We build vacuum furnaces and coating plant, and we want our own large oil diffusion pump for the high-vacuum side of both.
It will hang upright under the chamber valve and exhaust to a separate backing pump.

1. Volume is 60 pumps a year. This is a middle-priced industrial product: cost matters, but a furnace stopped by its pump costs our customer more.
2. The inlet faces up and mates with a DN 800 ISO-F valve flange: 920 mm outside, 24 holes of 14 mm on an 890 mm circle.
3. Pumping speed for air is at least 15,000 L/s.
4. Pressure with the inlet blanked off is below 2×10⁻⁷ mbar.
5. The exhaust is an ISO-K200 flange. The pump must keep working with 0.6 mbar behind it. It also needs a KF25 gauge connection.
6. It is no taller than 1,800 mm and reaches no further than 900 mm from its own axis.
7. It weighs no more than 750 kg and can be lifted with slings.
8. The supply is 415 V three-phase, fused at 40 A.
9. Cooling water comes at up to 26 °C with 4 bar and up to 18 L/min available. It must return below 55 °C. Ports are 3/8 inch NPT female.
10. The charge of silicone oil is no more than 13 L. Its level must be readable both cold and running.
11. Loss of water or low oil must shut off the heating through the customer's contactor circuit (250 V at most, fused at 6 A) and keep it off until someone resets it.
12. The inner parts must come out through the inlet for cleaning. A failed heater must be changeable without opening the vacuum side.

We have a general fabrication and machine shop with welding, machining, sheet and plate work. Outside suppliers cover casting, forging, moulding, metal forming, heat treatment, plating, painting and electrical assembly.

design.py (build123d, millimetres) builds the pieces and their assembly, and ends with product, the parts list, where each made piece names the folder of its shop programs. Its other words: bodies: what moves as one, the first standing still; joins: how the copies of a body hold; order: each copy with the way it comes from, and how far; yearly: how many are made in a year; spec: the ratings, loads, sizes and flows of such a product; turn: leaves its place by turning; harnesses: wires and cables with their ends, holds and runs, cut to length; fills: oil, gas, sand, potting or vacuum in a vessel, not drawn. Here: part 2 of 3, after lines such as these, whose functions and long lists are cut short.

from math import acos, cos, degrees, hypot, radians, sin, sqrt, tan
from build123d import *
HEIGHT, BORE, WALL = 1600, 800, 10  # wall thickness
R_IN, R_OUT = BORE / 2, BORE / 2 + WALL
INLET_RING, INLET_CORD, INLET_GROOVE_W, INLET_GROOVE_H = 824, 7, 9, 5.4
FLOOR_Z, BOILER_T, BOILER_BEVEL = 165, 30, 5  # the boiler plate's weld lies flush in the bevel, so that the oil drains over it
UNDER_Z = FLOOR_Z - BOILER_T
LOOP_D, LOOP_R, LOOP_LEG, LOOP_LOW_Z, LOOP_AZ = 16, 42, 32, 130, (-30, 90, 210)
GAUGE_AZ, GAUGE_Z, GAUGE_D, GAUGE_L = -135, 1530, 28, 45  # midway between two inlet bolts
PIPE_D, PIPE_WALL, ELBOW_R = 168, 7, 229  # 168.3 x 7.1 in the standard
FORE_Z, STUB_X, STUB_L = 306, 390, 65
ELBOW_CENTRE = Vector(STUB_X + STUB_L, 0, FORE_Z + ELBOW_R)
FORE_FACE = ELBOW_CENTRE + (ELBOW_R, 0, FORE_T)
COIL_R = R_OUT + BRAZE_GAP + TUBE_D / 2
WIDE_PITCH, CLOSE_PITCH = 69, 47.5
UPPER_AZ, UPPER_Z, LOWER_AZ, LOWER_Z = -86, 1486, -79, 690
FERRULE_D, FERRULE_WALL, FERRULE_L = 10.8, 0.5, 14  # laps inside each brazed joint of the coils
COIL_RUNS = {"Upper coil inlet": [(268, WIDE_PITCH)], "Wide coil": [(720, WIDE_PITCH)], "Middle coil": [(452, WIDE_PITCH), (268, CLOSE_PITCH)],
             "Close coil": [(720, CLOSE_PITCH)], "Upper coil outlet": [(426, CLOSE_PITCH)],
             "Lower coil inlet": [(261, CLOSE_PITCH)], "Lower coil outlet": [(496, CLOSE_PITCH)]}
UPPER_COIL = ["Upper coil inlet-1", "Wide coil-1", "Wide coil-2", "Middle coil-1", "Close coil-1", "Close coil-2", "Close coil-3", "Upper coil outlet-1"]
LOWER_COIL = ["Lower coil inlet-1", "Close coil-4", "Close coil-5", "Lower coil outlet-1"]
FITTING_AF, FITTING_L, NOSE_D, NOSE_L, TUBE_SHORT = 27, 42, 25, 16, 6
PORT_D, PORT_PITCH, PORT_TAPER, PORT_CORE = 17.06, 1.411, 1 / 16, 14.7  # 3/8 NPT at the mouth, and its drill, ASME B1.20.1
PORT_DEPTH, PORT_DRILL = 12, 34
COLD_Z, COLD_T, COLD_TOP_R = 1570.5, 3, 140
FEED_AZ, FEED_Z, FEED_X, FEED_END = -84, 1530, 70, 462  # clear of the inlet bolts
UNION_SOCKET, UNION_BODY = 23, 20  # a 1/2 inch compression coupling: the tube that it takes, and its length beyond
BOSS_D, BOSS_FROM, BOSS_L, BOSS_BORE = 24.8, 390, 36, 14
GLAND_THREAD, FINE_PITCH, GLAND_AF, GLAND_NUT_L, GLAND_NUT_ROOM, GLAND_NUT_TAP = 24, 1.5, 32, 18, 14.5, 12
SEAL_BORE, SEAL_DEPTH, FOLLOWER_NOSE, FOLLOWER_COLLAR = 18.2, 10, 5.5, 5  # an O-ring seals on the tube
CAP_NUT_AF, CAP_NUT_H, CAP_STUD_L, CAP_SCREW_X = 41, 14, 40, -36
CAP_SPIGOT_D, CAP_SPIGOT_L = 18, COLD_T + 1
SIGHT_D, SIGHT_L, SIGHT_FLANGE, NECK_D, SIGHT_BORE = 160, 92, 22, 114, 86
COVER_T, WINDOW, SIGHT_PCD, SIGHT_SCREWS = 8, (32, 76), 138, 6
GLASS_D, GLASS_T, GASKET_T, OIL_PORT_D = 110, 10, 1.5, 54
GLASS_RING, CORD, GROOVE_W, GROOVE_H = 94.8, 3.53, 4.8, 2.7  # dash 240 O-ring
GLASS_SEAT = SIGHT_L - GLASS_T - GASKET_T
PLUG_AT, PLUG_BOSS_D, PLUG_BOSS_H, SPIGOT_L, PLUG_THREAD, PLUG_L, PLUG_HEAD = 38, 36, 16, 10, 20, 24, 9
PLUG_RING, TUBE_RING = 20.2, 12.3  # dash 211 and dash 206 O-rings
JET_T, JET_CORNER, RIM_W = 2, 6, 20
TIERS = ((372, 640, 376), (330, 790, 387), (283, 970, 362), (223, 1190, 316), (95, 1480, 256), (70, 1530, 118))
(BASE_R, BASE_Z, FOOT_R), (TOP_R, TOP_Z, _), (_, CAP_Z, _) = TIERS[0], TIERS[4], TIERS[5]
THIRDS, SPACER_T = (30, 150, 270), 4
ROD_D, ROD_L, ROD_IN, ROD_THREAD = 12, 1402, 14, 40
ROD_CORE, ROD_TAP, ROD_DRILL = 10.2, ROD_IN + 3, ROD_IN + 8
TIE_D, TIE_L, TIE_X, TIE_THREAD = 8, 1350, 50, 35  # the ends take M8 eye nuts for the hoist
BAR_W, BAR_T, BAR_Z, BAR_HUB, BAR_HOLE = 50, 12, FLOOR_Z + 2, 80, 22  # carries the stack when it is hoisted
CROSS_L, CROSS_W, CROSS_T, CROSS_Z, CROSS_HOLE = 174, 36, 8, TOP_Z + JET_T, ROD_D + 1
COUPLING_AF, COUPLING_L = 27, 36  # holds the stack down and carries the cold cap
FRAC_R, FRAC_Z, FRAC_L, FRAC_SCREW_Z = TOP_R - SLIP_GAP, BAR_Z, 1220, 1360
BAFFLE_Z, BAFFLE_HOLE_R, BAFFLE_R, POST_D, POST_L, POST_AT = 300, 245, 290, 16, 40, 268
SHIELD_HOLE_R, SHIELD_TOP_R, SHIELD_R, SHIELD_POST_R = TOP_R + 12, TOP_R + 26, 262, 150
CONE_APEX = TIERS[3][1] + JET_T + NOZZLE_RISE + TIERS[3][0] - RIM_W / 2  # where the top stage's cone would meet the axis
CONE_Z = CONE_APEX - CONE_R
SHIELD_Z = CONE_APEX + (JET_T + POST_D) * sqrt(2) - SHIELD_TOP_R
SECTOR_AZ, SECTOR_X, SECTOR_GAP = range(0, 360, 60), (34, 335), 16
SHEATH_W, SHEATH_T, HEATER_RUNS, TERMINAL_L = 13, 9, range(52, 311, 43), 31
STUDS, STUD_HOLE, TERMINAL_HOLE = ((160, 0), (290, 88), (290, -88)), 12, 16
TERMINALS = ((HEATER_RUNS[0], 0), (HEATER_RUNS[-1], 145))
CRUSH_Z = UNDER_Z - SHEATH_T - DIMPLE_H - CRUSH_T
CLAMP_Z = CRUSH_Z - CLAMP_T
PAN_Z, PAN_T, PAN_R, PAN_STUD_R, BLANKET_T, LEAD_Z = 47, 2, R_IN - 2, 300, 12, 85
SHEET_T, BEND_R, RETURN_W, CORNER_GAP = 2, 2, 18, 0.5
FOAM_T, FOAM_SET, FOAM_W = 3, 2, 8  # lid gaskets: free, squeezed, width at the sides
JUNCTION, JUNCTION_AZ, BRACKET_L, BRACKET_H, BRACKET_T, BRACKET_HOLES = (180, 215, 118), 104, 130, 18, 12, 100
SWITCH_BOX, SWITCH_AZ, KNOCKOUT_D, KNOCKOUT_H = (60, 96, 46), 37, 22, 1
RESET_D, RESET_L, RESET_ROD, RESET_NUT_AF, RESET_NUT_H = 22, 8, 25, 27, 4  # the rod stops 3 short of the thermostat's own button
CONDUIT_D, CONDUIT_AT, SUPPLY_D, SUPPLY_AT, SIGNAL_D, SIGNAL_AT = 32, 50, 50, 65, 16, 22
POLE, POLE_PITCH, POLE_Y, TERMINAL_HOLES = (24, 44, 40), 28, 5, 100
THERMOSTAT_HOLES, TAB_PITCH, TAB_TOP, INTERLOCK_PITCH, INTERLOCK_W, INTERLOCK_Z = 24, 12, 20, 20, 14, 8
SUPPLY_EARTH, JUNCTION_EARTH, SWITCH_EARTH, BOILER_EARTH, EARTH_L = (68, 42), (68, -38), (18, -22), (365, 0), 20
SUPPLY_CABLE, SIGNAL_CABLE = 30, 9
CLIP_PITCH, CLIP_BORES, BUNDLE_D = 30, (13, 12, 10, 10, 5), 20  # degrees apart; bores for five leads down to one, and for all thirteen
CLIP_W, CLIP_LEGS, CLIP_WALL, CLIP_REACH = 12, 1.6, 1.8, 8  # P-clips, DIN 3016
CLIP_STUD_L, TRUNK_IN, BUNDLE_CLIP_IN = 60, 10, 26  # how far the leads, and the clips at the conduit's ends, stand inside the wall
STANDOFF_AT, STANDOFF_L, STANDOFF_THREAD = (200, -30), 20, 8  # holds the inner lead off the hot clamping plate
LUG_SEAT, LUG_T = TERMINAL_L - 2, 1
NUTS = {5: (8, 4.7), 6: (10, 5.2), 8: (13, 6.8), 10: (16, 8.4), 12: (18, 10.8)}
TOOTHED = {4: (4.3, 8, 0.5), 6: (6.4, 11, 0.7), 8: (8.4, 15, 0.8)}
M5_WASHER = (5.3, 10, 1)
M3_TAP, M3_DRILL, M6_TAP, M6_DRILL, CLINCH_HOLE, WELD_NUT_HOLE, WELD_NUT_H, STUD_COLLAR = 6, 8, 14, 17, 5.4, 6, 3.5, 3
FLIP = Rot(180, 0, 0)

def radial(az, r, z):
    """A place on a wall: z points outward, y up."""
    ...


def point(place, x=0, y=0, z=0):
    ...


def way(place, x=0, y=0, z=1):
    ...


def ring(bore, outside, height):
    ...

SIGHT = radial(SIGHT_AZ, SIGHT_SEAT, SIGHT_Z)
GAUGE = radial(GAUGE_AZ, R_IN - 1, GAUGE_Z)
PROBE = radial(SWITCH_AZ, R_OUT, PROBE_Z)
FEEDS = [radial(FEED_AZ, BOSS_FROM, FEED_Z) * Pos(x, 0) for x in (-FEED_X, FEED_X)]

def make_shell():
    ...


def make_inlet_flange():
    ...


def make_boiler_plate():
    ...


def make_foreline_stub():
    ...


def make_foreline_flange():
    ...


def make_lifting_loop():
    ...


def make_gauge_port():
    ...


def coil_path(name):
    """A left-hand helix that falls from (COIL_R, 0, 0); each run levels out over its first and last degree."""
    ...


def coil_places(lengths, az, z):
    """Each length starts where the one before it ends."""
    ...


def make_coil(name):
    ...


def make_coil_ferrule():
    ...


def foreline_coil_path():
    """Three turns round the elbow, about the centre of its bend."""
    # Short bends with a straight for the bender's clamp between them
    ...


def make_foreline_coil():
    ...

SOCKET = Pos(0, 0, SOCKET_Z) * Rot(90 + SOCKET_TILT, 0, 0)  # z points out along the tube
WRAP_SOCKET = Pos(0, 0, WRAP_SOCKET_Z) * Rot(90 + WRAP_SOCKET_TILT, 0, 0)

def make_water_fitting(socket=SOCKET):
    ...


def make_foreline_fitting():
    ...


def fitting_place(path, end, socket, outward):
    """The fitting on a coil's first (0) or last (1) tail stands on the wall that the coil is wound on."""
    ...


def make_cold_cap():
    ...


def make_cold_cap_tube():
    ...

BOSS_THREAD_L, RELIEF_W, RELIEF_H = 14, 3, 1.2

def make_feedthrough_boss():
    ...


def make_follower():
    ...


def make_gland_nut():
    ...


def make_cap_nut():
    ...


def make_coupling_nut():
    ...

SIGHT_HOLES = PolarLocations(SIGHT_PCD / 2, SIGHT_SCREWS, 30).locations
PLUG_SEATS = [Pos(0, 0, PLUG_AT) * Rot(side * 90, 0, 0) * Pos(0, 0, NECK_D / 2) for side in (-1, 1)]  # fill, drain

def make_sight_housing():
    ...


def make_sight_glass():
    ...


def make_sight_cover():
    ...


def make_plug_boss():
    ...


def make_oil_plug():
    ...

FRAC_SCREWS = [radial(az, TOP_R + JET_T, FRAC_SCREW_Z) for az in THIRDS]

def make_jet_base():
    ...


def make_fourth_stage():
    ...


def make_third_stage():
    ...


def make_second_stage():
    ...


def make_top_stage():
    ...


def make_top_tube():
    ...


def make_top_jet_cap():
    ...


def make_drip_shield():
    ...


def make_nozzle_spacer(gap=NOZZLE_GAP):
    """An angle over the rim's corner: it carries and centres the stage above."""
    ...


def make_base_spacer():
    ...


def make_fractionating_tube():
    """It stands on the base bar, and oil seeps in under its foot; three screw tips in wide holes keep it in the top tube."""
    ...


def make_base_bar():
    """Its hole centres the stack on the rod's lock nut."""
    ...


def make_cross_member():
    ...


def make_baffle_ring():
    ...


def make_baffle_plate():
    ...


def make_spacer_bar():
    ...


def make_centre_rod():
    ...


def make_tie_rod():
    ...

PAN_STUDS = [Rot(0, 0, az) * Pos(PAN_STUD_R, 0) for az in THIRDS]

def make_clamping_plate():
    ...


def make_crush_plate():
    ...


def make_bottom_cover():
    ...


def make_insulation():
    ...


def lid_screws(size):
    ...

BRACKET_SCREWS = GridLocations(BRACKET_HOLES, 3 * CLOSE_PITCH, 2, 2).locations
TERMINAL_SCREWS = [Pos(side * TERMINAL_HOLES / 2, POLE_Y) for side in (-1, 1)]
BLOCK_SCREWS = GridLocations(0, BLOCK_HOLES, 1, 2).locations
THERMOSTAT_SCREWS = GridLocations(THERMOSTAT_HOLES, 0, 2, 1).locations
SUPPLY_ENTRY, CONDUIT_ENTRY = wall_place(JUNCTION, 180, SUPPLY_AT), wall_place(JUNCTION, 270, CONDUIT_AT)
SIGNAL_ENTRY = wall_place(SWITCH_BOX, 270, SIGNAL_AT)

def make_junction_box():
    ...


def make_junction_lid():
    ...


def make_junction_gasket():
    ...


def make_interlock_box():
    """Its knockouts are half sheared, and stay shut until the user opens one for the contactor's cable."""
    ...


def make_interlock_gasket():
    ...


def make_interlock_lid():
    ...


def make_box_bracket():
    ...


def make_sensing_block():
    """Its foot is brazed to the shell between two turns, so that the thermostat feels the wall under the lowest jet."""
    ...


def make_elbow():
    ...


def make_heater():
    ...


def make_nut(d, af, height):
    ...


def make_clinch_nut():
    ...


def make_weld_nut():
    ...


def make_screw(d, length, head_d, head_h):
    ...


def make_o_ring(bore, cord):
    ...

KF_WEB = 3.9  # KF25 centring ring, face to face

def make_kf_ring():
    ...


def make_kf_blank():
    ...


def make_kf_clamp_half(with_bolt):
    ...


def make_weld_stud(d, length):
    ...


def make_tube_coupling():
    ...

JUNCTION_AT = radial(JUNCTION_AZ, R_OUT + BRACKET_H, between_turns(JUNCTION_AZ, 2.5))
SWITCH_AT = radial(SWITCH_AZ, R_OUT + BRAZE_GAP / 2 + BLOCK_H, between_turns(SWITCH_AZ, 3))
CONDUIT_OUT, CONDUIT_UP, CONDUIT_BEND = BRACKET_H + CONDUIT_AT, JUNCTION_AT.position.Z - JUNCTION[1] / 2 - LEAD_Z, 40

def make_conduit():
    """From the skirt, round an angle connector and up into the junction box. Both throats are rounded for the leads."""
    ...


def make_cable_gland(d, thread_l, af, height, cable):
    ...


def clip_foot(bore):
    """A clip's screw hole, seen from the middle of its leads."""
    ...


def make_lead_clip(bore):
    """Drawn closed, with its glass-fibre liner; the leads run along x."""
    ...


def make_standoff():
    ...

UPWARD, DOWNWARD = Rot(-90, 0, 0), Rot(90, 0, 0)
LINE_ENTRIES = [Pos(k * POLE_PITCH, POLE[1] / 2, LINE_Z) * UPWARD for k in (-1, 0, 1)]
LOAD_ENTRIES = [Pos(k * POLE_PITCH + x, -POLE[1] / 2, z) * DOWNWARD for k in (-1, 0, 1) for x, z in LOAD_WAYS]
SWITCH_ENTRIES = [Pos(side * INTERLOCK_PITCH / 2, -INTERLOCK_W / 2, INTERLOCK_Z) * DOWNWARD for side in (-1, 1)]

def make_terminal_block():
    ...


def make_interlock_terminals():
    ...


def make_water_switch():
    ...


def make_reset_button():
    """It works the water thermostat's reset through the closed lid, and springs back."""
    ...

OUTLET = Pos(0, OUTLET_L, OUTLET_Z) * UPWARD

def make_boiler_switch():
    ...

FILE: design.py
# ---- Places

COIL_AT = coil_places(UPPER_COIL, UPPER_AZ, UPPER_Z) | coil_places(LOWER_COIL, LOWER_AZ, LOWER_Z)
COIL_JOINTS = [pair for coil in (UPPER_COIL, LOWER_COIL) for pair in zip(coil, coil[1:])]
FERRULES = [COIL_AT[lower] * Pos(COIL_R, FERRULE_L / 2) * Rot(90, 0, 0) for _, lower in COIL_JOINTS]
COIL_ENDS = ["Upper coil inlet", "Upper coil outlet", "Lower coil inlet", "Lower coil outlet"]
FITTINGS = [COIL_AT[f"{name}-1"] * fitting_place(coil_path(name), k % 2, SOCKET, lambda p: Vector(p.X, p.Y)) for k, name in enumerate(COIL_ENDS)]
WRAP_FITTINGS = [Pos(ELBOW_CENTRE) * fitting_place(foreline_coil_path(), end, WRAP_SOCKET, lambda p: p - Vector(p.X, 0, p.Z).normalized() * ELBOW_R)
                 for end in (0, 1)]
LOOPS = [radial(az, R_OUT, UPPER_Z - WIDE_PITCH * (az - UPPER_AZ) / 360) for az in LOOP_AZ]  # astride the first turn
LOOPS += [radial(az, R_OUT, LOOP_LOW_Z) for az in LOOP_AZ]
PLUG_BOSSES = [SIGHT * seat for seat in PLUG_SEATS]
SPACERS = [Rot(0, 0, az) * Pos(r + JET_T, SPACER_T / 2, z + JET_T) * Rot(90, 0, 0) for r, z, _ in TIERS[:5] for az in THIRDS]
POSTS = [Rot(0, 0, az) * Pos(POST_AT, 0, BAFFLE_Z + JET_T) for az in THIRDS]
POSTS += [Rot(0, 0, az) * Pos(SHIELD_POST_R, 0, CONE_APEX - SHIELD_POST_R) * Rot(0, 135, 0) * Pos(-JET_T - POST_D / 2, 0) for az in THIRDS]
SECTORS = [Rot(0, 0, az) for az in SECTOR_AZ]
HEATER_STUDS = [sector * Pos(*stud) for sector in SECTORS for stud in STUDS]
CONDUIT = radial(JUNCTION_AZ, R_OUT, LEAD_Z)
INTERLOCK = SWITCH_AT * Pos(0, 0, SHEET_T) * BLOCK_SCREWS[1]
KF_JOINT = GAUGE * Pos(0, 0, GAUGE_L + KF_WEB / 2)
LID_SEATS = [at * Pos(0, 0, size[2] + FOAM_SET + SHEET_T) * screw for at, size in ((JUNCTION_AT, JUNCTION), (SWITCH_AT, SWITCH_BOX)) for screw in lid_screws(size)]
BOX_SEATS = [JUNCTION_AT * Pos(0, 0, SHEET_T) * place for place in BRACKET_SCREWS]
COVER_SEATS = [stud * Pos(0, 0, PAN_Z) * FLIP for stud in PAN_STUDS]
CLINCH_NUTS = [JUNCTION_AT * place * FLIP for place in TERMINAL_SCREWS] + [seat * Pos(0, 0, -2 * SHEET_T - FOAM_SET) * FLIP for seat in LID_SEATS]
EARTHS = [JUNCTION_AT * Pos(*JUNCTION_EARTH, SHEET_T), SWITCH_AT * Pos(*SWITCH_EARTH, SHEET_T), SECTORS[2] * Pos(*BOILER_EARTH, UNDER_Z) * FLIP,
          JUNCTION_AT * Pos(*SUPPLY_EARTH, SHEET_T)]
EARTH_SEATS = [stud * Pos(0, 0, STUD_COLLAR) for stud in EARTHS]
POWER_BLOCK = JUNCTION_AT * Pos(0, POLE_Y, SHEET_T)
LUG_SEATS = [sector * Pos(*terminal, UNDER_Z - LUG_SEAT) * FLIP for sector in SECTORS for terminal in TERMINALS]
STATIONS = {side * k: bore for k, bore in enumerate(CLIP_BORES, 1) for side in (1, -1)}  # counted in clip pitches from the conduit
STANDOFFS = [sector * Pos(*STANDOFF_AT, CLAMP_Z) * FLIP for sector in SECTORS]
# Each clip is a bore and a place; it lies between two nuts on a stud, or under a screw on a standoff
STUD_CLIPS = {"box": (BUNDLE_D, JUNCTION_AT * Pos(0, BUNDLE_CLIP_IN - JUNCTION[1] / 2, CONDUIT_AT) * Rot(0, 0, -90)),
              "skirt0": (BUNDLE_D, Rot(0, 0, JUNCTION_AZ) * Pos(R_IN - BUNDLE_CLIP_IN, 0, LEAD_Z) * FLIP),
              **{f"skirt{k}": (bore, radial(JUNCTION_AZ + k * CLIP_PITCH, R_IN - TRUNK_IN, LEAD_Z) * DOWNWARD) for k, bore in STATIONS.items()}}
CLIPS = STUD_CLIPS | {f"plate{k}": (CLIP_BORES[-1], place * Pos(0, 0, STANDOFF_L) * clip_foot(CLIP_BORES[-1]).inverse()) for k, place in enumerate(STANDOFFS, 1)}
CLIP_FEET = [place * clip_foot(bore) for bore, place in STUD_CLIPS.values()]
CLIP_STUDS = [place * Pos(0, clip_foot(bore).position.Y, SHEET_T - CONDUIT_AT if key == "box" else LEAD_Z - UNDER_Z) for key, (bore, place) in STUD_CLIPS.items()]
NUT_SEATS = [seat * Pos(0, 0, LUG_T) for seat in LUG_SEATS] + [foot * Pos(0, 0, CLIP_LEGS) for foot in CLIP_FEET]
SCREW_SEATS = [place * Pos(0, 0, STANDOFF_L + CLIP_LEGS) for place in STANDOFFS]

if __name__ == "__main__":
    loop, fitting, spacer, post = make_lifting_loop(), make_water_fitting(), make_nozzle_spacer(), make_spacer_bar()
    heater, crush_plate, clamping_plate = make_heater(), make_crush_plate(), make_clamping_plate()
    nut, toothed = {d: make_nut(d, *size) for d, size in NUTS.items()}, {d: ring(*size) for d, size in TOOTHED.items()}
    on_washer = {d: Pos(0, 0, size[2]) for d, size in {**TOOTHED, 5: M5_WASHER}.items()}
    m4_screw, conduit_nut = {length: make_screw(4, length, 8, 3.1) for length in (10, 12)}, make_nut(CONDUIT_D, 36, 4)
    assembly = Compound(children=[
        make_shell(),  # Shell-1
        Pos(0, 0, HEIGHT) * make_inlet_flange(),  # Inlet flange-1
        Pos(0, 0, HEIGHT - INLET_GROOVE_H + INLET_CORD / 2) * make_o_ring(INLET_RING, INLET_CORD),  # Inlet O-ring-1
        Pos(0, 0, FLOOR_Z) * make_boiler_plate(),  # Boiler plate-1
        radial(0, STUB_X, FORE_Z) * make_foreline_stub(),  # Foreline stub-1
        Pos(ELBOW_CENTRE) * make_elbow(),  # Elbow-1
        Pos(FORE_FACE) * make_foreline_flange(),  # Foreline flange-1
        *[place * loop for place in LOOPS],  # Lifting loop
        GAUGE * make_gauge_port(),  # Gauge port-1
        KF_JOINT * make_kf_ring(),  # Centring ring-1
        KF_JOINT * make_o_ring(28, 5),  # Centring ring seal-1
        KF_JOINT * Pos(0, 0, KF_WEB / 2) * make_kf_blank(),  # Blank flange-1
        KF_JOINT * make_kf_clamp_half(True),  # KF clamp front-1
        KF_JOINT * Rot(0, 180, 0) * make_kf_clamp_half(False),  # KF clamp rear-1
        COIL_AT["Upper coil inlet-1"] * make_coil("Upper coil inlet"),  # Upper coil inlet-1
        COIL_AT["Middle coil-1"] * make_coil("Middle coil"),  # Middle coil-1
        COIL_AT["Upper coil outlet-1"] * make_coil("Upper coil outlet"),  # Upper coil outlet-1
        COIL_AT["Lower coil inlet-1"] * make_coil("Lower coil inlet"),  # Lower coil inlet-1
        COIL_AT["Lower coil outlet-1"] * make_coil("Lower coil outlet"),  # Lower coil outlet-1
        *[place * make_coil("Wide coil") for copy, place in COIL_AT.items() if "Wide coil" in copy],  # Wide coil
        *[place * make_coil("Close coil") for copy, place in COIL_AT.items() if "Close coil" in copy],  # Close coil
        *[place * make_coil_ferrule() for place in FERRULES],  # Coil ferrule
        Pos(ELBOW_CENTRE) * make_foreline_coil(),  # Foreline coil-1
        *[place * fitting for place in FITTINGS],  # Water fitting
        *[place * make_foreline_fitting() for place in WRAP_FITTINGS],  # Foreline fitting
        Pos(0, 0, COLD_Z) * make_cold_cap(),  # Cold cap-1
        Pos(0, 0, FEED_Z) * Rot(0, 0, FEED_AZ) * make_cold_cap_tube(),  # Cold cap tube-1
        Pos(CAP_SCREW_X, 0, COLD_Z + COLD_T) * make_screw(5, 10, 9.5, 3.7),  # Cold cap screw-1
        Pos(CAP_SCREW_X, 0, COLD_Z) * FLIP * nut[5],  # Nut M5-1
        Pos(0, 0, FLOOR_Z - ROD_IN + ROD_L) * ring(2, ROD_D, CAP_STUD_L),  # Cap stud-1
        Pos(0, 0, COLD_Z + CAP_SPIGOT_L) * make_cap_nut(),  # Cap nut-1
        *[feed * make_feedthrough_boss() for feed in FEEDS],  # Feedthrough boss
        *[feed * Pos(0, 0, BOSS_L - SEAL_DEPTH + CORD / 2) * make_o_ring(TUBE_RING, CORD) for feed in FEEDS],  # Tube O-ring
        *[feed * Pos(0, 0, BOSS_L) * make_follower() for feed in FEEDS],  # Follower
        *[feed * Pos(0, 0, BOSS_L + FOLLOWER_COLLAR - GLAND_NUT_ROOM) * make_gland_nut() for feed in FEEDS],  # Gland nut
        *[feed * Pos(0, 0, FEED_END - BOSS_FROM) * make_tube_coupling() for feed in FEEDS],  # Tube coupling
        SIGHT * make_sight_housing(),  # Sight housing-1
        SIGHT * Pos(0, 0, GLASS_SEAT - GROOVE_H / 2) * make_o_ring(GLASS_RING, CORD),  # Glass O-ring-1
        SIGHT * Pos(0, 0, GLASS_SEAT) * make_sight_glass(),  # Sight glass-1
        SIGHT * Pos(0, 0, SIGHT_L - GASKET_T) * ring(90, GLASS_D, GASKET_T),  # Glass cushion-1
        SIGHT * Pos(0, 0, SIGHT_L) * make_sight_cover(),  # Sight cover-1
        *[SIGHT * Pos(0, 0, SIGHT_L + COVER_T) * hole * make_screw(6, 20, 10.5, 3.3) for hole in SIGHT_HOLES],  # Cover screw
        *[boss * make_plug_boss() for boss in PLUG_BOSSES],  # Plug boss
        *[boss * Pos(0, 0, PLUG_BOSS_H - GROOVE_H / 2) * make_o_ring(PLUG_RING, CORD) for boss in PLUG_BOSSES],  # Plug O-ring
        *[boss * Pos(0, 0, PLUG_BOSS_H) * make_oil_plug() for boss in PLUG_BOSSES],  # Oil plug
        Pos(0, 0, FLOOR_Z - ROD_IN) * make_centre_rod(),  # Centre rod-1
        Pos(0, 0, FLOOR_Z) * nut[ROD_D],  # Rod nut-1
        Pos(0, 0, BASE_Z) * make_jet_base(),  # Jet base-1
        Pos(0, 0, TIERS[1][1]) * make_fourth_stage(),  # Fourth stage-1
        Pos(0, 0, TIERS[2][1]) * make_third_stage(),  # Third stage-1
        Pos(0, 0, TIERS[3][1]) * make_second_stage(),  # Second stage-1
        Pos(0, 0, CONE_Z) * make_top_stage(),  # Top stage-1
        Pos(0, 0, TOP_Z) * make_top_tube(),  # Top tube-1
        Pos(0, 0, CAP_Z) * make_top_jet_cap(),  # Top jet cap-1
        Pos(0, 0, SHIELD_Z) * make_drip_shield(),  # Drip shield-1
        *[place * make_base_spacer() for place in SPACERS[:3]],  # Base spacer
        *[place * spacer for place in SPACERS[3:]],  # Nozzle spacer
        *[place * post for place in POSTS],  # Spacer bar
        Pos(0, 0, BAFFLE_Z) * make_baffle_ring(),  # Baffle ring-1
        Pos(0, 0, BAFFLE_Z + JET_T + POST_L) * make_baffle_plate(),  # Baffle plate-1
        Pos(0, 0, BAR_Z) * make_base_bar(),  # Base bar-1
        Pos(0, 0, FRAC_Z) * make_fractionating_tube(),  # Fractionating tube-1
        *[place * make_weld_nut() for place in FRAC_SCREWS],  # Weld nut
        *[place * Pos(0, 0, WELD_NUT_H) * m4_screw[10] for place in FRAC_SCREWS],  # Tube screw
        *[Pos(x, 0, BAR_Z) * make_tie_rod() for x in (-TIE_X, TIE_X)],  # Tie rod
        Pos(0, 0, CROSS_Z) * make_cross_member(),  # Cross member-1
        *[Pos(x, 0, z) * nut[TIE_D] for z in (BAR_Z + BAR_T, CROSS_Z + CROSS_T, CROSS_Z + CROSS_T + NUTS[TIE_D][1]) for x in (-TIE_X, TIE_X)],  # Tie nut
        Pos(0, 0, CAP_Z + JET_T) * ring(13, 24, 2.5),  # Rod washer-1
        Pos(0, 0, COLD_Z) * FLIP * make_coupling_nut(),  # Coupling nut-1
        *[Pos(0, 0, UNDER_Z) * sector * heater for sector in SECTORS],  # Heater
        *[Pos(0, 0, CRUSH_Z) * sector * crush_plate for sector in SECTORS],  # Crush plate
        *[Pos(0, 0, CLAMP_Z) * sector * clamping_plate for sector in SECTORS],  # Clamping plate
        *[Pos(0, 0, UNDER_Z) * stud * FLIP * make_weld_stud(10, 35) for stud in HEATER_STUDS],  # Clamp stud
        *[Pos(0, 0, CLAMP_Z) * stud * FLIP * ring(10.5, 20, 2) for stud in HEATER_STUDS],  # Clamp washer
        *[Pos(0, 0, CLAMP_Z - 2) * stud * FLIP * nut[10] for stud in HEATER_STUDS],  # Clamp nut
        *[place * make_standoff() for place in STANDOFFS],  # Clip standoff
        *[place * make_weld_stud(5, CLIP_STUD_L) for place in CLIP_STUDS],  # Clip stud
        *[place * make_lead_clip(bore) for bore, place in CLIPS.values() if bore == 20],  # Lead clip 20
        *[place * make_lead_clip(bore) for bore, place in CLIPS.values() if bore == 13],  # Lead clip 13
        *[place * make_lead_clip(bore) for bore, place in CLIPS.values() if bore == 12],  # Lead clip 12
        *[place * make_lead_clip(bore) for bore, place in CLIPS.values() if bore == 10],  # Lead clip 10
        *[place * make_lead_clip(bore) for bore, place in CLIPS.values() if bore == 5],  # Lead clip 5
        *[seat * ring(*M5_WASHER) for seat in NUT_SEATS + SCREW_SEATS],  # Lead washer
        *[seat * on_washer[5] * nut[5] for seat in NUT_SEATS],  # Lead nut
        *[foot * FLIP * nut[5] for foot in CLIP_FEET],  # Backing nut
        *[seat * on_washer[5] * make_screw(5, 10, 9.5, 3.7) for seat in SCREW_SEATS],  # Clip screw
        *[Pos(0, 0, UNDER_Z) * stud * FLIP * make_weld_stud(8, 100) for stud in PAN_STUDS],  # Cover stud
        Pos(0, 0, PAN_Z + PAN_T) * make_insulation(),  # Insulation-1
        Pos(0, 0, PAN_Z) * make_bottom_cover(),  # Bottom cover-1
        *[place * nut[8] for place in [stud * Pos(0, 0, PAN_Z + PAN_T) for stud in PAN_STUDS] + [seat * on_washer[8] for seat in COVER_SEATS]],  # Cover nut
        *[seat * toothed[8] for seat in COVER_SEATS],  # Cover washer
        *[JUNCTION_AT * Pos(0, y * CLOSE_PITCH + BRACKET_T / 2, -BRACKET_H) * Rot(90, 0, 0) * make_box_bracket() for y in (-1.5, 1.5)],  # Box bracket
        JUNCTION_AT * make_junction_box(),  # Junction box-1
        *[seat * on_washer[6] * make_screw(6, 12, 10.5, 3.3) for seat in BOX_SEATS],  # Box screw
        POWER_BLOCK * make_terminal_block(),  # Terminal block-1
        *[JUNCTION_AT * Pos(0, 0, SHEET_T + 4) * place * m4_screw[10] for place in TERMINAL_SCREWS],  # Terminal screw
        *[place * make_clinch_nut() for place in CLINCH_NUTS],  # Clinch nut
        *[place * make_weld_stud(6, EARTH_L) for place in EARTHS],  # Earth stud
        *[seat * toothed[6] for seat in EARTH_SEATS + BOX_SEATS],  # Toothed washer
        *[seat * on_washer[6] * Pos(0, 0, LUG_T + k * NUTS[6][1]) * nut[6] for k in (0, 1) for seat in EARTH_SEATS],  # Earth nut
        JUNCTION_AT * SUPPLY_ENTRY * make_cable_gland(SUPPLY_D, 10, 55, 39, SUPPLY_CABLE),  # Supply gland-1
        JUNCTION_AT * SUPPLY_ENTRY * Pos(0, 0, -SHEET_T) * FLIP * make_nut(SUPPLY_D, 60, 5),  # Supply locknut-1
        CONDUIT * make_conduit(),  # Conduit-1
        CONDUIT * Pos(0, 0, -WALL - 0.45) * FLIP * conduit_nut,  # Conduit locknut-1
        JUNCTION_AT * CONDUIT_ENTRY * Pos(0, 0, -SHEET_T) * FLIP * conduit_nut,  # Conduit locknut-2
        JUNCTION_AT * Pos(0, 0, JUNCTION[2] + FOAM_SET - FOAM_T) * make_junction_gasket(),  # Junction gasket-1
        JUNCTION_AT * Pos(0, 0, JUNCTION[2] + FOAM_SET) * make_junction_lid(),  # Junction lid-1
        SWITCH_AT * make_sensing_block(),  # Sensing block-1
        SWITCH_AT * make_interlock_box(),  # Interlock box-1
        INTERLOCK * make_interlock_terminals(),  # Interlock terminals-1
        SWITCH_AT * Pos(0, 0, SHEET_T) * BLOCK_SCREWS[0] * m4_screw[12],  # Block screw-1
        INTERLOCK * Pos(0, 0, 3) * m4_screw[12],  # Block screw-2
        SWITCH_AT * make_water_switch(),  # Water thermostat-1
        *[SWITCH_AT * Pos(0, 0, 1) * place * make_screw(3, 6, 5.6, 2.4) for place in THERMOSTAT_SCREWS],  # Screw M3
        SWITCH_AT * SIGNAL_ENTRY * make_cable_gland(SIGNAL_D, 6, 18, 21, SIGNAL_CABLE),  # Signal gland-1
        SWITCH_AT * SIGNAL_ENTRY * Pos(0, 0, -SHEET_T) * FLIP * make_nut(SIGNAL_D, 19, 2.8),  # Signal locknut-1
        SWITCH_AT * Pos(0, 0, SWITCH_BOX[2] + FOAM_SET - FOAM_T) * make_interlock_gasket(),  # Interlock gasket-1
        SWITCH_AT * Pos(0, 0, SWITCH_BOX[2] + FOAM_SET) * make_interlock_lid(),  # Interlock lid-1
        SWITCH_AT * Pos(0, 0, SWITCH_BOX[2] + FOAM_SET + SHEET_T) * make_reset_button(),  # Reset button-1
        SWITCH_AT * Pos(0, 0, SWITCH_BOX[2] + FOAM_SET) * FLIP * make_nut(RESET_D, RESET_NUT_AF, RESET_NUT_H),  # Reset nut-1
        *[seat * toothed[4] for seat in LID_SEATS],  # Lid washer
        *[seat * on_washer[4] * m4_screw[10] for seat in LID_SEATS],  # Lid screw
        PROBE * make_boiler_switch(),  # Boiler cut-out-1
    ])


# ---- Product

STEEL, SHEET, STAINLESS, BRASS, PAINT = "mild steel S235", "steel DC01", "stainless steel 304", "brass C360", "#a4a6a8 paint"
ABOVE, BELOW = (0, 0, 1), (0, 0, -1)
STAGES = ["Jet base-1", "Fourth stage-1", "Third stage-1", "Second stage-1", "Top tube-1"]


def made(material, finish, *names, **more):
    return {name: {"folder": name.lower().replace(" ", "_"), "material": material, "finish": finish, **more} for name in names}


def unit(name, material, finish, *threads, **more):
    return {"bought": name, "material": material, "finish": finish, "threads": list(threads), **more}


def thread(male, d, pitch, low, high, x=0, y=0):
    return {"male": male, "d": d, "pitch": pitch, "from": [x, y, low], "to": [x, y, high]}


def copies(name, last, first=1):
    return [f"{name}-{k}" for k in range(first, last + 1)]


def put(names, source=ABOVE, travel=60):
    return {"put": [names] if isinstance(names, str) else names, "from": way(source) if isinstance(source, Location) else source, "travel": travel}


def put_each(name, places, travel=60):
    return [put(f"{name}-{k}", place, travel) for k, place in enumerate(places, 1)]


def put_in_box(name, box, entry):
    return {"put": [name], "path": [way(box * entry, z=-RETURN_W), way(box, z=120)]}


def put_under_lip(k):
    place = CLINCH_NUTS[k - 1]
    return {"put": [f"Clinch nut-{k}"], "path": [way(place, z=3), (0, 0, RETURN_W if k % 2 else -RETURN_W), way(place, z=-30)]}


def put_coil(lengths):
    """From the bottom up, each length is sprung over the shell, drawn tight and turned on to the ferrule of the one below."""
    steps = [put(lengths[-1], ABOVE, HEIGHT)]
    for pair in reversed(list(zip(lengths, lengths[1:]))):
        k = COIL_JOINTS.index(pair)
        steps += [put(f"Coil ferrule-{k + 1}", FERRULES[k], FERRULE_L), {**put(pair[0], ABOVE, HEIGHT), "turn": {"at": (0, 0, 0), "axis": BELOW, "angle": 2}}]
    return steps


def termination(copy, by, place):
    return {"on": copy, "by": by, "at": place.position, "out": way(place), "row": way(place, 1, 0, 0)}


def lug(copy, by, seat, toward):
    """A crimped ring on a stud; its barrel points at `toward`."""
    x, y, _ = point(seat.inverse() * Pos(toward))
    return {"on": copy, "by": by, "at": seat.position, "out": way(seat, x, y, 0).normalized(), "row": way(seat)}


def earth_lug(k, toward):
    return lug(f"Earth stud-{k}", "ring M6 bare", EARTH_SEATS[k - 1] * Pos(0, 0, TOOTHED[6][2]), toward)


def hold(place, by, **more):
    return {"by": by, "at": place.position, "along": way(place), **more}


def sleeved(*via):
    """A run in glass-fibre sleeving."""
    return {"via": via, "cover": "white braid"}


def round_skirt(station, inward=TRUNK_IN):
    return radial(JUNCTION_AZ + station * CLIP_PITCH, R_IN - inward, LEAD_Z).position


def along_plate(k, x):
    """A point in line with the clip on clamping plate k."""
    return point(CLIPS[f"plate{k}"][1], x)


SUPPLY, SIGNAL = JUNCTION_AT * SUPPLY_ENTRY, SWITCH_AT * SIGNAL_ENTRY
PHASES, LINE_AMPS, HEATER_AMPS, CONTACTOR_AMPS = (("L1", "brown"), ("L2", "black"), ("L3", "grey")), 33.4, 9.6, 1
CLIP_NAMES = {key: f"Lead clip {bore}-{n}" for bore in (BUNDLE_D, *CLIP_BORES) for n, key in enumerate((key for key in CLIPS if CLIPS[key][0] == bore), 1)}

# Heaters lie in delta, opposite ones on the same two phases. X is a heater's inner terminal and Y its outer one.
# Leads are stranded nickel in mica and glass braid, for 450 C, with bare nickel lugs; nothing in the skirt is of plastics
LEAD_POLES = {f"H{k + 1}{terminal}": (k + n) % 3 for k in range(6) for n, terminal in enumerate("XY")}
INNER_LEADS = {1: (-3, 285), 2: (-1, 285), 3: (0, 185), 4: (2, 215), 5: (4, 215), 6: (-5, 285)}  # heater: station at which its lead leaves, free length
OUTER_LEADS = {1: (-2, 134), 2: (0, 135), 3: (1, 90), 4: (3, 90), 5: (5, 90), 6: (-4, 134)}
BOX_TAILS = (82, 71, 71, 82, 78, 78, 77, 64, 64, 77, 71, 71)  # from the clip in the junction box to the terminal block
CONDUIT_ELBOW = [point(CONDUIT * Pos(0, CONDUIT_BEND, CONDUIT_OUT - CONDUIT_BEND) * Rot(angle, 0, 0), z=CONDUIT_BEND) for angle in range(0, 91, 15)]
HEATER_HARNESS = {
    "name": "Heaters", "after": "Toothed washer-4",
    "ends": {
        **{f"TB {lead}": termination("Terminal block-1", "ferrule", POWER_BLOCK * LOAD_ENTRIES[4 * pole + n // 6 * 2 + n % 2])
           for n, (lead, pole) in enumerate(LEAD_POLES.items())},
        **{f"H{k}X": lug(f"Heater-{k}", "ring M5 bare nickel", LUG_SEATS[2 * k - 2], along_plate(k, -60)) for k in INNER_LEADS},
        **{f"H{k}Y": lug(f"Heater-{k}", "ring M5 bare nickel", LUG_SEATS[2 * k - 1], round_skirt(station, -50 if station else 80)) for k, (station, _) in OUTER_LEADS.items()},
        "box earth": earth_lug(1, point(JUNCTION_AT, y=-50)), "boiler earth": earth_lug(3, round_skirt(0.1, 0))},
    "holds": {key: hold(place * Rot(0, 90, 0), CLIP_NAMES[key], after=CLIP_NAMES[key]) for key, (_, place) in CLIPS.items()},
    "runs": [
        *[["box", length, f"TB {lead}"] for lead, length in zip(LEAD_POLES, BOX_TAILS)], ["box", 98, "box earth"],
        {"via": ["box", 445, *CONDUIT_ELBOW, "skirt0"], "in": "Conduit-1"}, ["skirt0", 150, round_skirt(0.12, 48), round_skirt(0.28, 20) + (0, 0, 15), "boiler earth"],
        *[sleeved("skirt0", 228, round_skirt(side * 0.2, 56), round_skirt(side * 0.6, 20), f"skirt{side}") for side in (1, -1)],
        *[sleeved(f"skirt{side * k}", 204, round_skirt(side * (k + 0.5)), f"skirt{side * (k + 1)}") for side in (1, -1) for k in range(1, len(CLIP_BORES))],
        *[[f"skirt{station}", length, along_plate(k, 90), f"plate{k}", 148, f"H{k}X"] for k, (station, length) in INNER_LEADS.items()],
        *[[f"skirt{station}", length, f"H{k}Y"] for k, (station, length) in OUTER_LEADS.items()]],
    "wires": [
        *[[PHASES[pole][0], f"TB {lead}.1", f"{lead}.1", f"AWG10 600 V nickel mica-glass {PHASES[pole][1]}", HEATER_AMPS] for lead, pole in LEAD_POLES.items()],
        ["PE", "box earth.1", "boiler earth.1", "AWG10 600 V nickel-clad copper mica-glass green-yellow"]]}

# The two thermal switches lie in series between T1 and T2, whose upper entries are left for the user's contactor circuit, fused at 6 A
INTERLOCK_HARNESS = {
    "name": "Interlock", "after": "Toothed washer-4",
    "ends": {
        "cut-out": termination("Boiler cut-out-1", "lead", PROBE * OUTLET), "strip": hold(SIGNAL * FLIP * Pos(0, 0, 12), "strip"),
        **{f"tab{k}": termination("Water thermostat-1", "flag 6.3", SWITCH_AT * Pos(0, side * TAB_PITCH / 2, TAB_TOP - 3) * Rot(0, -90, 0))
           for k, side in ((1, -1), (2, 1))},
        **{f"T{k}": termination("Interlock terminals-1", "ferrule", INTERLOCK * entry) for k, entry in enumerate(SWITCH_ENTRIES, 1)},
        "earth": earth_lug(2, point(EARTHS[1], y=1))},
    "holds": {"gland": hold(SIGNAL * Pos(0, 0, 18), "Signal gland-1")},
    "runs": [["cut-out", 280, point(SIGNAL, 0, 12, 150), "gland", 30, "strip"],
             ["strip", 52, point(SWITCH_AT, -11, -16, 31), "tab1"], ["strip", 52, point(SWITCH_AT, 11, -12, 15), "T2"],
             ["strip", 78, point(SWITCH_AT, 10, -16, 32), point(SWITCH_AT, 20, 2, 22), "earth"],
             {"via": ["tab2", 84, point(SWITCH_AT, -20, 2, 30), point(SWITCH_AT, -24, -15, 32), point(SWITCH_AT, -21, -20, 14), "T1"], "dressed": True}],
    "cables": [{"kind": "3x1.5 silicone cable", "d": SIGNAL_CABLE, "from": "cut-out", "to": "strip",
                "cores": [["T2", "1", "1", "brown", CONTACTOR_AMPS], ["LINK", "2", "2", "black", CONTACTOR_AMPS], ["PE", "3", "3", "green-yellow"]]}],
    "wires": [["T1", "T1.1", "tab2.1", "1.5 mm2 silicone red", CONTACTOR_AMPS], ["LINK", "strip.2", "tab1.1", "1.5 mm2 silicone black", CONTACTOR_AMPS],
              ["T2", "strip.1", "T2.1", "1.5 mm2 silicone brown", CONTACTOR_AMPS], ["PE", "strip.3", "earth.1", "1.5 mm2 silicone green-yellow"]]}

# From the user's 40 A fuses and contactor. The earth core is the longest, and has a stud to itself
# Each core arches over the block: its free length, the depth at which it rises, and its crown
SUPPLY_CORES = {"L1": (152, 65, (-38, 72, 46)), "L2": (172, 74, (-20, 76, 52)), "L3": (198, 84, (0, 76, 62)), "PE": (224, 45, (-10, 92, 18))}
SUPPLY_HARNESS = {
    "name": "Supply", "after": "Toothed washer-4",
    "ends": {
        "mains": {"by": "open", "at": point(SUPPLY, z=75), "out": way(SUPPLY * FLIP)}, "strip": hold(SUPPLY * FLIP * Pos(0, 0, 16), "strip"),
        **{net: termination("Terminal block-1", "ferrule", POWER_BLOCK * Pos(0, 0, -1) * entry) for (net, _), entry in zip(PHASES, LINE_ENTRIES)},
        "PE": earth_lug(4, point(EARTHS[3], y=1))},
    "holds": {"gland": hold(SUPPLY * Pos(0, 0, 30), "Supply gland-1")},
    "runs": [["mains", 45, "gland", 46, "strip"],
             *[["strip", length, point(JUNCTION_AT, -52, 30, rise), point(JUNCTION_AT, *crown), net] for net, (length, rise, crown) in SUPPLY_CORES.items()]],
    "cables": [{"kind": "4x16 rubber cable", "d": SUPPLY_CABLE, "from": "mains", "to": "strip",
                "cores": [*[[net, net, net, colour, LINE_AMPS] for net, colour in PHASES], ["PE", "PE", "PE", "green-yellow"]]}],
    "wires": [*[[net, f"strip.{net}", f"{net}.1", f"16 mm2 flex 600 V {colour}", LINE_AMPS] for net, colour in PHASES],
              ["PE", "strip.PE", "PE.1", "16 mm2 flex 600 V green-yellow"]]}

PORTS = copies("Water fitting", 4) + copies("Foreline fitting", 2)
PORT_MOUTHS = [point(place, z=FITTING_L - 3) for place in FITTINGS + WRAP_FITTINGS] + [point(feed, z=FEED_END - BOSS_FROM + UNION_BODY - 3) for feed in FEEDS]
SPACER_NAMES, BOXES = copies("Base spacer", 3) + copies("Nozzle spacer", 12), ("Junction", "Interlock")
BOILER_STUDS = copies("Clamp stud", 18) + copies("Cover stud", 3) + copies("Clip stud", len(CLIP_STUDS), 2) + ["Earth stud-3"]
JUNCTION_STUDS = ["Earth stud-1", "Earth stud-4", "Clip stud-1"]

product = {
    "name": "Oil diffusion pump DN 800",
    "yearly": 60,
    "pieces": {
        **made(STEEL, PAINT, "Shell", "Foreline stub", inside="steel"),
        **made(STEEL, PAINT, "Inlet flange", "Foreline flange", "Sight housing", "Sight cover", "Box bracket"),  # seal faces and bores stay bare
        **made("structural steel S355", PAINT, "Lifting loop"),
        **made(STEEL, "steel", "Boiler plate", threads=[thread(False, ROD_D, 1.75, 0, -ROD_TAP)]),
        **made(STEEL, PAINT, "Feedthrough boss", threads=[thread(True, GLAND_THREAD, FINE_PITCH, BOSS_L - BOSS_THREAD_L + RELIEF_W, BOSS_L)]),
        **made(STEEL, PAINT, "Plug boss", threads=[thread(False, PLUG_THREAD, FINE_PITCH, -SPIGOT_L, PLUG_BOSS_H - GROOVE_H)]),
        **made(STEEL, "blackened steel", "Clamping plate"),
        **made("copper", PAINT, *COIL_RUNS, "Foreline coil"),
        **made("copper", "copper", "Coil ferrule"),
        **made("copper", "nickel", "Cold cap", "Cold cap tube"),
        **made("brass CW617N", PAINT, "Water fitting", "Foreline fitting", "Sensing block"),
        **made(BRASS, "brass", "Follower"),
        **made(BRASS, "nickel", "Gland nut", threads=[thread(False, GLAND_THREAD, FINE_PITCH, 0, GLAND_NUT_TAP)]),
        **made(STAINLESS, "stainless", "Gauge port", "Crush plate"),
        **made(STAINLESS, "stainless", "Cap nut", threads=[thread(False, ROD_D, 1.75, -CAP_SPIGOT_L, CAP_NUT_H)]),
        **made(STAINLESS, "stainless", "Coupling nut", threads=[thread(False, ROD_D, 1.75, 0, COUPLING_L)]),
        **made(STAINLESS, "stainless", "Oil plug", threads=[thread(True, PLUG_THREAD, FINE_PITCH, -PLUG_L, -GROOVE_H)]),
        # The rods are of the stack's steel, so that they grow with it when hot
        **made(STEEL, "nickel", "Centre rod", threads=[thread(True, ROD_D, 1.75, z, z + ROD_THREAD) for z in (0, ROD_L - ROD_THREAD)]),
        **made(STEEL, "nickel", "Tie rod", threads=[thread(True, TIE_D, 1.25, z, z + TIE_THREAD) for z in (0, TIE_L - TIE_THREAD)]),
        **made("borosilicate glass 3.3", "clear", "Sight glass"),
        **made(SHEET, "nickel", "Jet base", "Fourth stage", "Third stage", "Second stage", "Top stage", "Top tube", "Top jet cap", "Drip shield",
               "Baffle ring", "Baffle plate", "Fractionating tube"),
        **made(STEEL, "nickel", "Nozzle spacer", "Base spacer", "Spacer bar", "Cross member"),
        **made(STEEL, "nickel", "Base bar", threads=[thread(False, TIE_D, 1.25, 0, BAR_T, x) for x in (-TIE_X, TIE_X)]),
        **made(SHEET, PAINT, "Bottom cover", "Junction box", "Junction lid", "Interlock box", "Interlock lid"),
        **made("ceramic fibre board", "white", "Insulation"),
        **made("foam", "grey rubber", "Junction gasket", "Interlock gasket"),  # self-adhesive silicone sponge
        "Elbow": unit("butt-weld elbow 90 degrees, long radius, 6 inch schedule 40, ASME B16.9", STEEL, PAINT, inside="steel"),
        "Heater": unit("tubular heating element 415 V 4000 W, flattened nickel-alloy sheath, sector form", "nickel alloy 625", "steel",
                       *[thread(True, 5, 0.8, -TERMINAL_L - 6, -LUG_SEAT, *terminal) for terminal in TERMINALS], grams=900),
        "Inlet O-ring": unit(f"O-ring {INLET_RING} x {INLET_CORD}, FKM", "rubber FKM", "black rubber"),
        "Glass O-ring": {"bought": f"ORING {GLASS_RING}x{CORD}", "material": "rubber FKM"},
        "Plug O-ring": {"bought": f"ORING {PLUG_RING}x{CORD}", "material": "rubber FKM"},
        "Tube O-ring": {"bought": f"ORING {TUBE_RING}x{CORD}", "material": "rubber FKM"},
        "Glass cushion": unit("graphite sight glass ring 110 x 90 x 1.5", "graphite", "black"),
        "Centring ring": unit("NW25 centring ring with FKM O-ring 28 x 5", STAINLESS, "stainless"),
        "Centring ring seal": unit("NW25 centring ring with FKM O-ring 28 x 5", "rubber FKM", "black rubber"),
        "Blank flange": unit("KF blank flange KF25, stainless", STAINLESS, "stainless"),
        **{f"KF clamp {half}": unit("two-part swing clamp for KF25 flanges", "aluminium", "aluminium") for half in ("front", "rear")},
        "Tube coupling": unit("compression coupling with nylon ferrules, 1/2 inch tube to 3/8 NPT female", "brass", "nickel",
                              thread(False, PORT_D, PORT_PITCH, UNION_BODY - PORT_DEPTH, UNION_BODY)),
        "Cap stud": unit("stud DIN 976 M12 x 40, stainless, vented", STAINLESS, "stainless", thread(True, ROD_D, 1.75, 0, CAP_STUD_L)),
        "Clamp stud": unit("weld stud M10 x 35, ISO 13918, stainless A2-70", STAINLESS, "stainless", thread(True, 10, 1.5, STUD_COLLAR, 35)),
        "Cover stud": unit("weld stud M8 x 100, ISO 13918, stainless", STAINLESS, "stainless", thread(True, 8, 1.25, STUD_COLLAR, 100)),
        "Earth stud": unit("weld stud M6 x 20, ISO 13918, stainless", STAINLESS, "stainless", thread(True, 6, 1, STUD_COLLAR, EARTH_L)),
        "Clip stud": unit("weld stud M5 x 60, ISO 13918, stainless", STAINLESS, "stainless", thread(True, 5, 0.8, STUD_COLLAR, CLIP_STUD_L)),
        "Clip standoff": unit("male-female hexagon standoff M5 x 20 + 8, 8 across flats, stainless", STAINLESS, "stainless",
                              thread(True, 5, 0.8, -STANDOFF_THREAD, 0), thread(False, 5, 0.8, STANDOFF_L / 2, STANDOFF_L)),
        **{f"Lead clip {bore}": unit(f"P-clip {bore} mm, DIN 3016, band 12 wide, stainless with glass-fibre liner, M5", STAINLESS, "stainless")
           for bore in (BUNDLE_D, *CLIP_BORES)},
        "Weld nut": unit("hexagon weld nut DIN 929 M4", STEEL, "nickel", thread(False, 4, 0.7, -0.65, WELD_NUT_H)),
        "Clinch nut": {"bought": "CLINCH M4"},
        "Terminal block": unit("power distribution terminal block, 3 poles, each 1 x 35 mm2 in and 4 x 6 mm2 out, 600 V, 115 A", "phenolic", "black plastic", grams=250),
        "Interlock terminals": unit("porcelain terminal block, 2 poles, 250 V, 10 A", "porcelain", "white", grams=12),
        # Toothed washers lock their screws and carry the earth through the paint
        **{name: unit(f"toothed lock washer DIN 6798 M{d}", STAINLESS, "stainless") for name, d in (("Lid washer", 4), ("Toothed washer", 6), ("Cover washer", 8))},
        "Water thermostat": unit("bimetal disc thermostat, 104 C, opens when hot, manual reset, 10 A", "phenolic", "black plastic", grams=6),
        "Reset button": unit("mechanical reset push button, plastic, 22 mm, with lock nut and rod cut to length", "phenolic", "black plastic",
                             thread(True, RESET_D, FINE_PITCH, -RESET_L, 0)),
        "Reset nut": unit("mechanical reset push button, plastic, 22 mm, with lock nut and rod cut to length", "phenolic", "black plastic",
                          thread(False, RESET_D, FINE_PITCH, 0, RESET_NUT_H)),
        "Boiler cut-out": unit("screw-in thermal cut-out switch, 288 C, opens when hot, manual reset, 10 A", STAINLESS, "stainless",
                               thread(True, SIGNAL_D, FINE_PITCH, 1 - WALL, 0)),
        "Supply gland": unit("power cord gland M50 x 1.5 for 30 mm cable", "brass", "nickel", thread(True, SUPPLY_D, FINE_PITCH, -10, 0)),
        "Signal gland": unit("control cord gland M16 x 1.5 for 9 mm cable", "brass", "nickel", thread(True, SIGNAL_D, FINE_PITCH, -6, 0)),
        "Supply locknut": unit("hex lock nut M50x1.5", "brass", "nickel", thread(False, SUPPLY_D, FINE_PITCH, 0, 5)),
        "Signal locknut": unit("hex lock nut M16x1.5", "brass", "nickel", thread(False, SIGNAL_D, FINE_PITCH, 0, 2.8)),
        "Conduit locknut": unit("hex lock nut M32x1.5", "brass", "nickel", thread(False, CONDUIT_D, FINE_PITCH, 0, 4)),
        "Conduit": unit("flexible steel conduit with straight and angle connectors M32 x 1.5", STEEL, PAINT, thread(True, CONDUIT_D, FINE_PITCH, -WALL - 8, 0),
                        {"male": True, "d": CONDUIT_D, "pitch": FINE_PITCH, "from": [0, CONDUIT_UP, CONDUIT_OUT], "to": [0, CONDUIT_UP + 9, CONDUIT_OUT]}),
        **{name: {"bought": size, "material": STAINLESS, "finish": "stainless"} for size, names in {
            "ISO7045 M3x6": ["Screw M3"], "ISO7045 M4x10": ["Lid screw", "Tube screw", "Terminal screw"], "ISO7045 M4x12": ["Block screw"],
            "ISO7045 M5x10": ["Cold cap screw", "Clip screw"], "ISO7380 M6x12": ["Box screw"], "ISO7380 M6x20": ["Cover screw"], "ISO4032 M5": ["Nut M5", "Lead nut", "Backing nut"],
            "ISO4032 M6": ["Earth nut"], "ISO4032 M8": ["Tie nut", "Cover nut"], "ISO4032 M10": ["Clamp nut"], "ISO4032 M12": ["Rod nut"],
            "ISO7089 M5": ["Lead washer"], "ISO7089 M10": ["Clamp washer"], "ISO7089 M12": ["Rod washer"],
        }.items() for name in names},
    },
    "bodies": {"frame": []},  # nothing moves at work; plugs, lids, cold cap and jet stack come out for service
    "joins": [
        # Arc welds; those that hold vacuum are laid from the inside where a torch can reach
        *[[name, "Shell-1", "weld"] for name in ["Inlet flange-1", "Boiler plate-1", "Foreline stub-1", "Gauge port-1", "Sight housing-1",
                                                 *copies("Feedthrough boss", 2), *copies("Lifting loop", 6), *copies("Box bracket", 2)]],
        ["Elbow-1", "Foreline stub-1", "weld"], ["Foreline flange-1", "Elbow-1", "weld"],
        *[[name, "Sight housing-1", "weld"] for name in copies("Plug boss", 2)],
        *[[name, STAGES[k // 3], "weld"] for k, name in enumerate(SPACER_NAMES)], ["Top tube-1", "Top stage-1", "weld"],
        ["Baffle ring-1", "Jet base-1", "weld"], ["Base bar-1", "Jet base-1", "weld"],
        *[[name, plate, "weld"] for name in copies("Spacer bar", 3) for plate in ("Baffle ring-1", "Baffle plate-1")],
        *[[name, "Top stage-1", "weld"] for name in copies("Spacer bar", 6, 4)],
        # Stud and projection welds
        *[[name, "Boiler plate-1", "weld"] for name in BOILER_STUDS], *[[name, "Junction box-1", "weld"] for name in JUNCTION_STUDS],
        ["Earth stud-2", "Interlock box-1", "weld"], *[[name, "Top tube-1", "weld"] for name in copies("Weld nut", 3)],
        *[[name, "Shell-1", "solder"] for name in [*COIL_AT, *PORTS[:4]]], *[[name, "Elbow-1", "solder"] for name in ["Foreline coil-1", *PORTS[4:]]],
        *[[port, f"{name}-1", "solder"] for port, name in zip(PORTS, COIL_ENDS + ["Foreline coil"] * 2)],
        *[[f"Coil ferrule-{k}", length, "solder"] for k, pair in enumerate(COIL_JOINTS, 1) for length in pair],
        ["Cold cap tube-1", "Cold cap-1", "solder"], ["Sensing block-1", "Shell-1", "solder"],
        # Each coupling's nut squeezes its ferrules on the tube, and lets go again for service
        *[[name, "Cold cap tube-1", "crimp"] for name in copies("Tube coupling", 2)],
        # The clamp's halves are hinged and drawn shut by a swing bolt
        *[[f"KF clamp {half}-1", flange, "clamp"] for half in ("front", "rear") for flange in ("Gauge port-1", "Blank flange-1")],
        # Stuck on, pressed in, or held by weight
        *[[f"{box} gasket-1", f"{box} lid-1", "glue"] for box in BOXES],
        *[[name, "Junction box-1" if k < 6 else "Interlock box-1", "press"] for k, name in enumerate(copies("Clinch nut", 8))],
        *[["Drip shield-1", name, "rests"] for name in copies("Spacer bar", 6, 4)],
        ["Inlet O-ring-1", "Inlet flange-1", "rests"], ["Insulation-1", "Bottom cover-1", "rests"], ["Fractionating tube-1", "Base bar-1", "rests"],
    ],
    "harnesses": [HEATER_HARNESS, INTERLOCK_HARNESS, SUPPLY_HARNESS],
    "order": [
        # Body: the coils' joints are brazed and pressure tested first; the coils are brazed down once the welds are laid
        {"put": ["Shell-1"]}, put("Boiler plate-1", BELOW, 200), put(BOILER_STUDS, BELOW, 150),
        *put_coil(LOWER_COIL), *put_coil(UPPER_COIL), put("Inlet flange-1"),
        put("Foreline stub-1", (1, 0, 0)),
        {"group": "foreline", "steps": [
            {"put": ["Elbow-1"]}, {**put("Foreline coil-1", ABOVE, 100), "turn": {"at": ELBOW_CENTRE, "axis": (0, -1, 0), "angle": 85}}, put("Foreline flange-1")]},
        put("@foreline", (1, 0, 0)),
        *put_each("Lifting loop", LOOPS), put("Gauge port-1", GAUGE), put(copies("Feedthrough boss", 2), FEEDS[0]),
        {"group": "sight port", "steps": [{"put": ["Sight housing-1"]}, *put_each("Plug boss", PLUG_BOSSES)]}, put("@sight port", SIGHT),
        put(copies("Box bracket", 2), JUNCTION_AT), put("Sensing block-1", SWITCH_AT),
        *put_each("Water fitting", [place * SOCKET * FLIP for place in FITTINGS], travel=15),
        *put_each("Foreline fitting", [place * WRAP_SOCKET * FLIP for place in WRAP_FITTINGS], travel=15),
        # Jet stack; the upper tie nuts are run down by hand and jammed together
        {"group": "baffle", "steps": [{"put": ["Baffle ring-1"]}, put(copies("Spacer bar", 3)), put("Baffle plate-1")]},
        *[{"group": f"tier {k}", "steps": [{"put": [STAGES[k]]}, put(SPACER_NAMES[3 * k:3 * k + 3])]} for k in (1, 2, 3)],
        {"group": "tier 4", "steps": [
            {"put": ["Top stage-1"]}, put("Top tube-1"), put(SPACER_NAMES[12:]), put(copies("Spacer bar", 6, 4)), *put_each("Weld nut", FRAC_SCREWS, travel=20)]},
        *[{"group": name, "steps": [{"put": [shaft]}, put(lock_nut, BELOW)]}
          for name, shaft, lock_nut in (("tie 1", "Tie rod-1", "Tie nut-1"), ("tie 2", "Tie rod-2", "Tie nut-2"), ("rod", "Centre rod-1", "Rod nut-1"))],
        {"group": "jet", "steps": [
            {"put": ["Jet base-1"]}, put(SPACER_NAMES[:3]), put("@baffle", BELOW, 200), put("Base bar-1", BELOW),
            *[put(f"@tie {k}", ABOVE, 300) for k in (1, 2)], put("Fractionating tube-1", ABOVE, 1400),
            *[put(f"@tier {k}", ABOVE, 1400) for k in (1, 2, 3, 4)], *put_each("Tube screw", FRAC_SCREWS, travel=20),
            put("Drip shield-1", ABOVE, 400), put("Cross member-1"), put(copies("Tie nut", 4, 3)), put(copies("Tie nut", 6, 5))]},
        # The coupling nut holds the top jet cap on its spacers, finger tight; the cap stud, jammed on the rod's end, locks it
        put("@rod", ABOVE, 1500), put("@jet", ABOVE, 1500),
        *[put(name, ABOVE, 200) for name in ("Top jet cap-1", "Rod washer-1", "Coupling nut-1")],
        # Cold cap: lowered off centre, then slid so that its legs pass the bosses
        {"group": "cold cap", "steps": [{"put": ["Cold cap-1"]}, put("Cold cap tube-1"), put("Cold cap screw-1"), put("Nut M5-1", BELOW, 150)]},
        {"put": ["@cold cap"], "path": [way(FEEDS[0], z=BOSS_FROM - FEED_END - 1), (0, 0, 200)]},
        put("Cap stud-1"), put("Cap nut-1"),
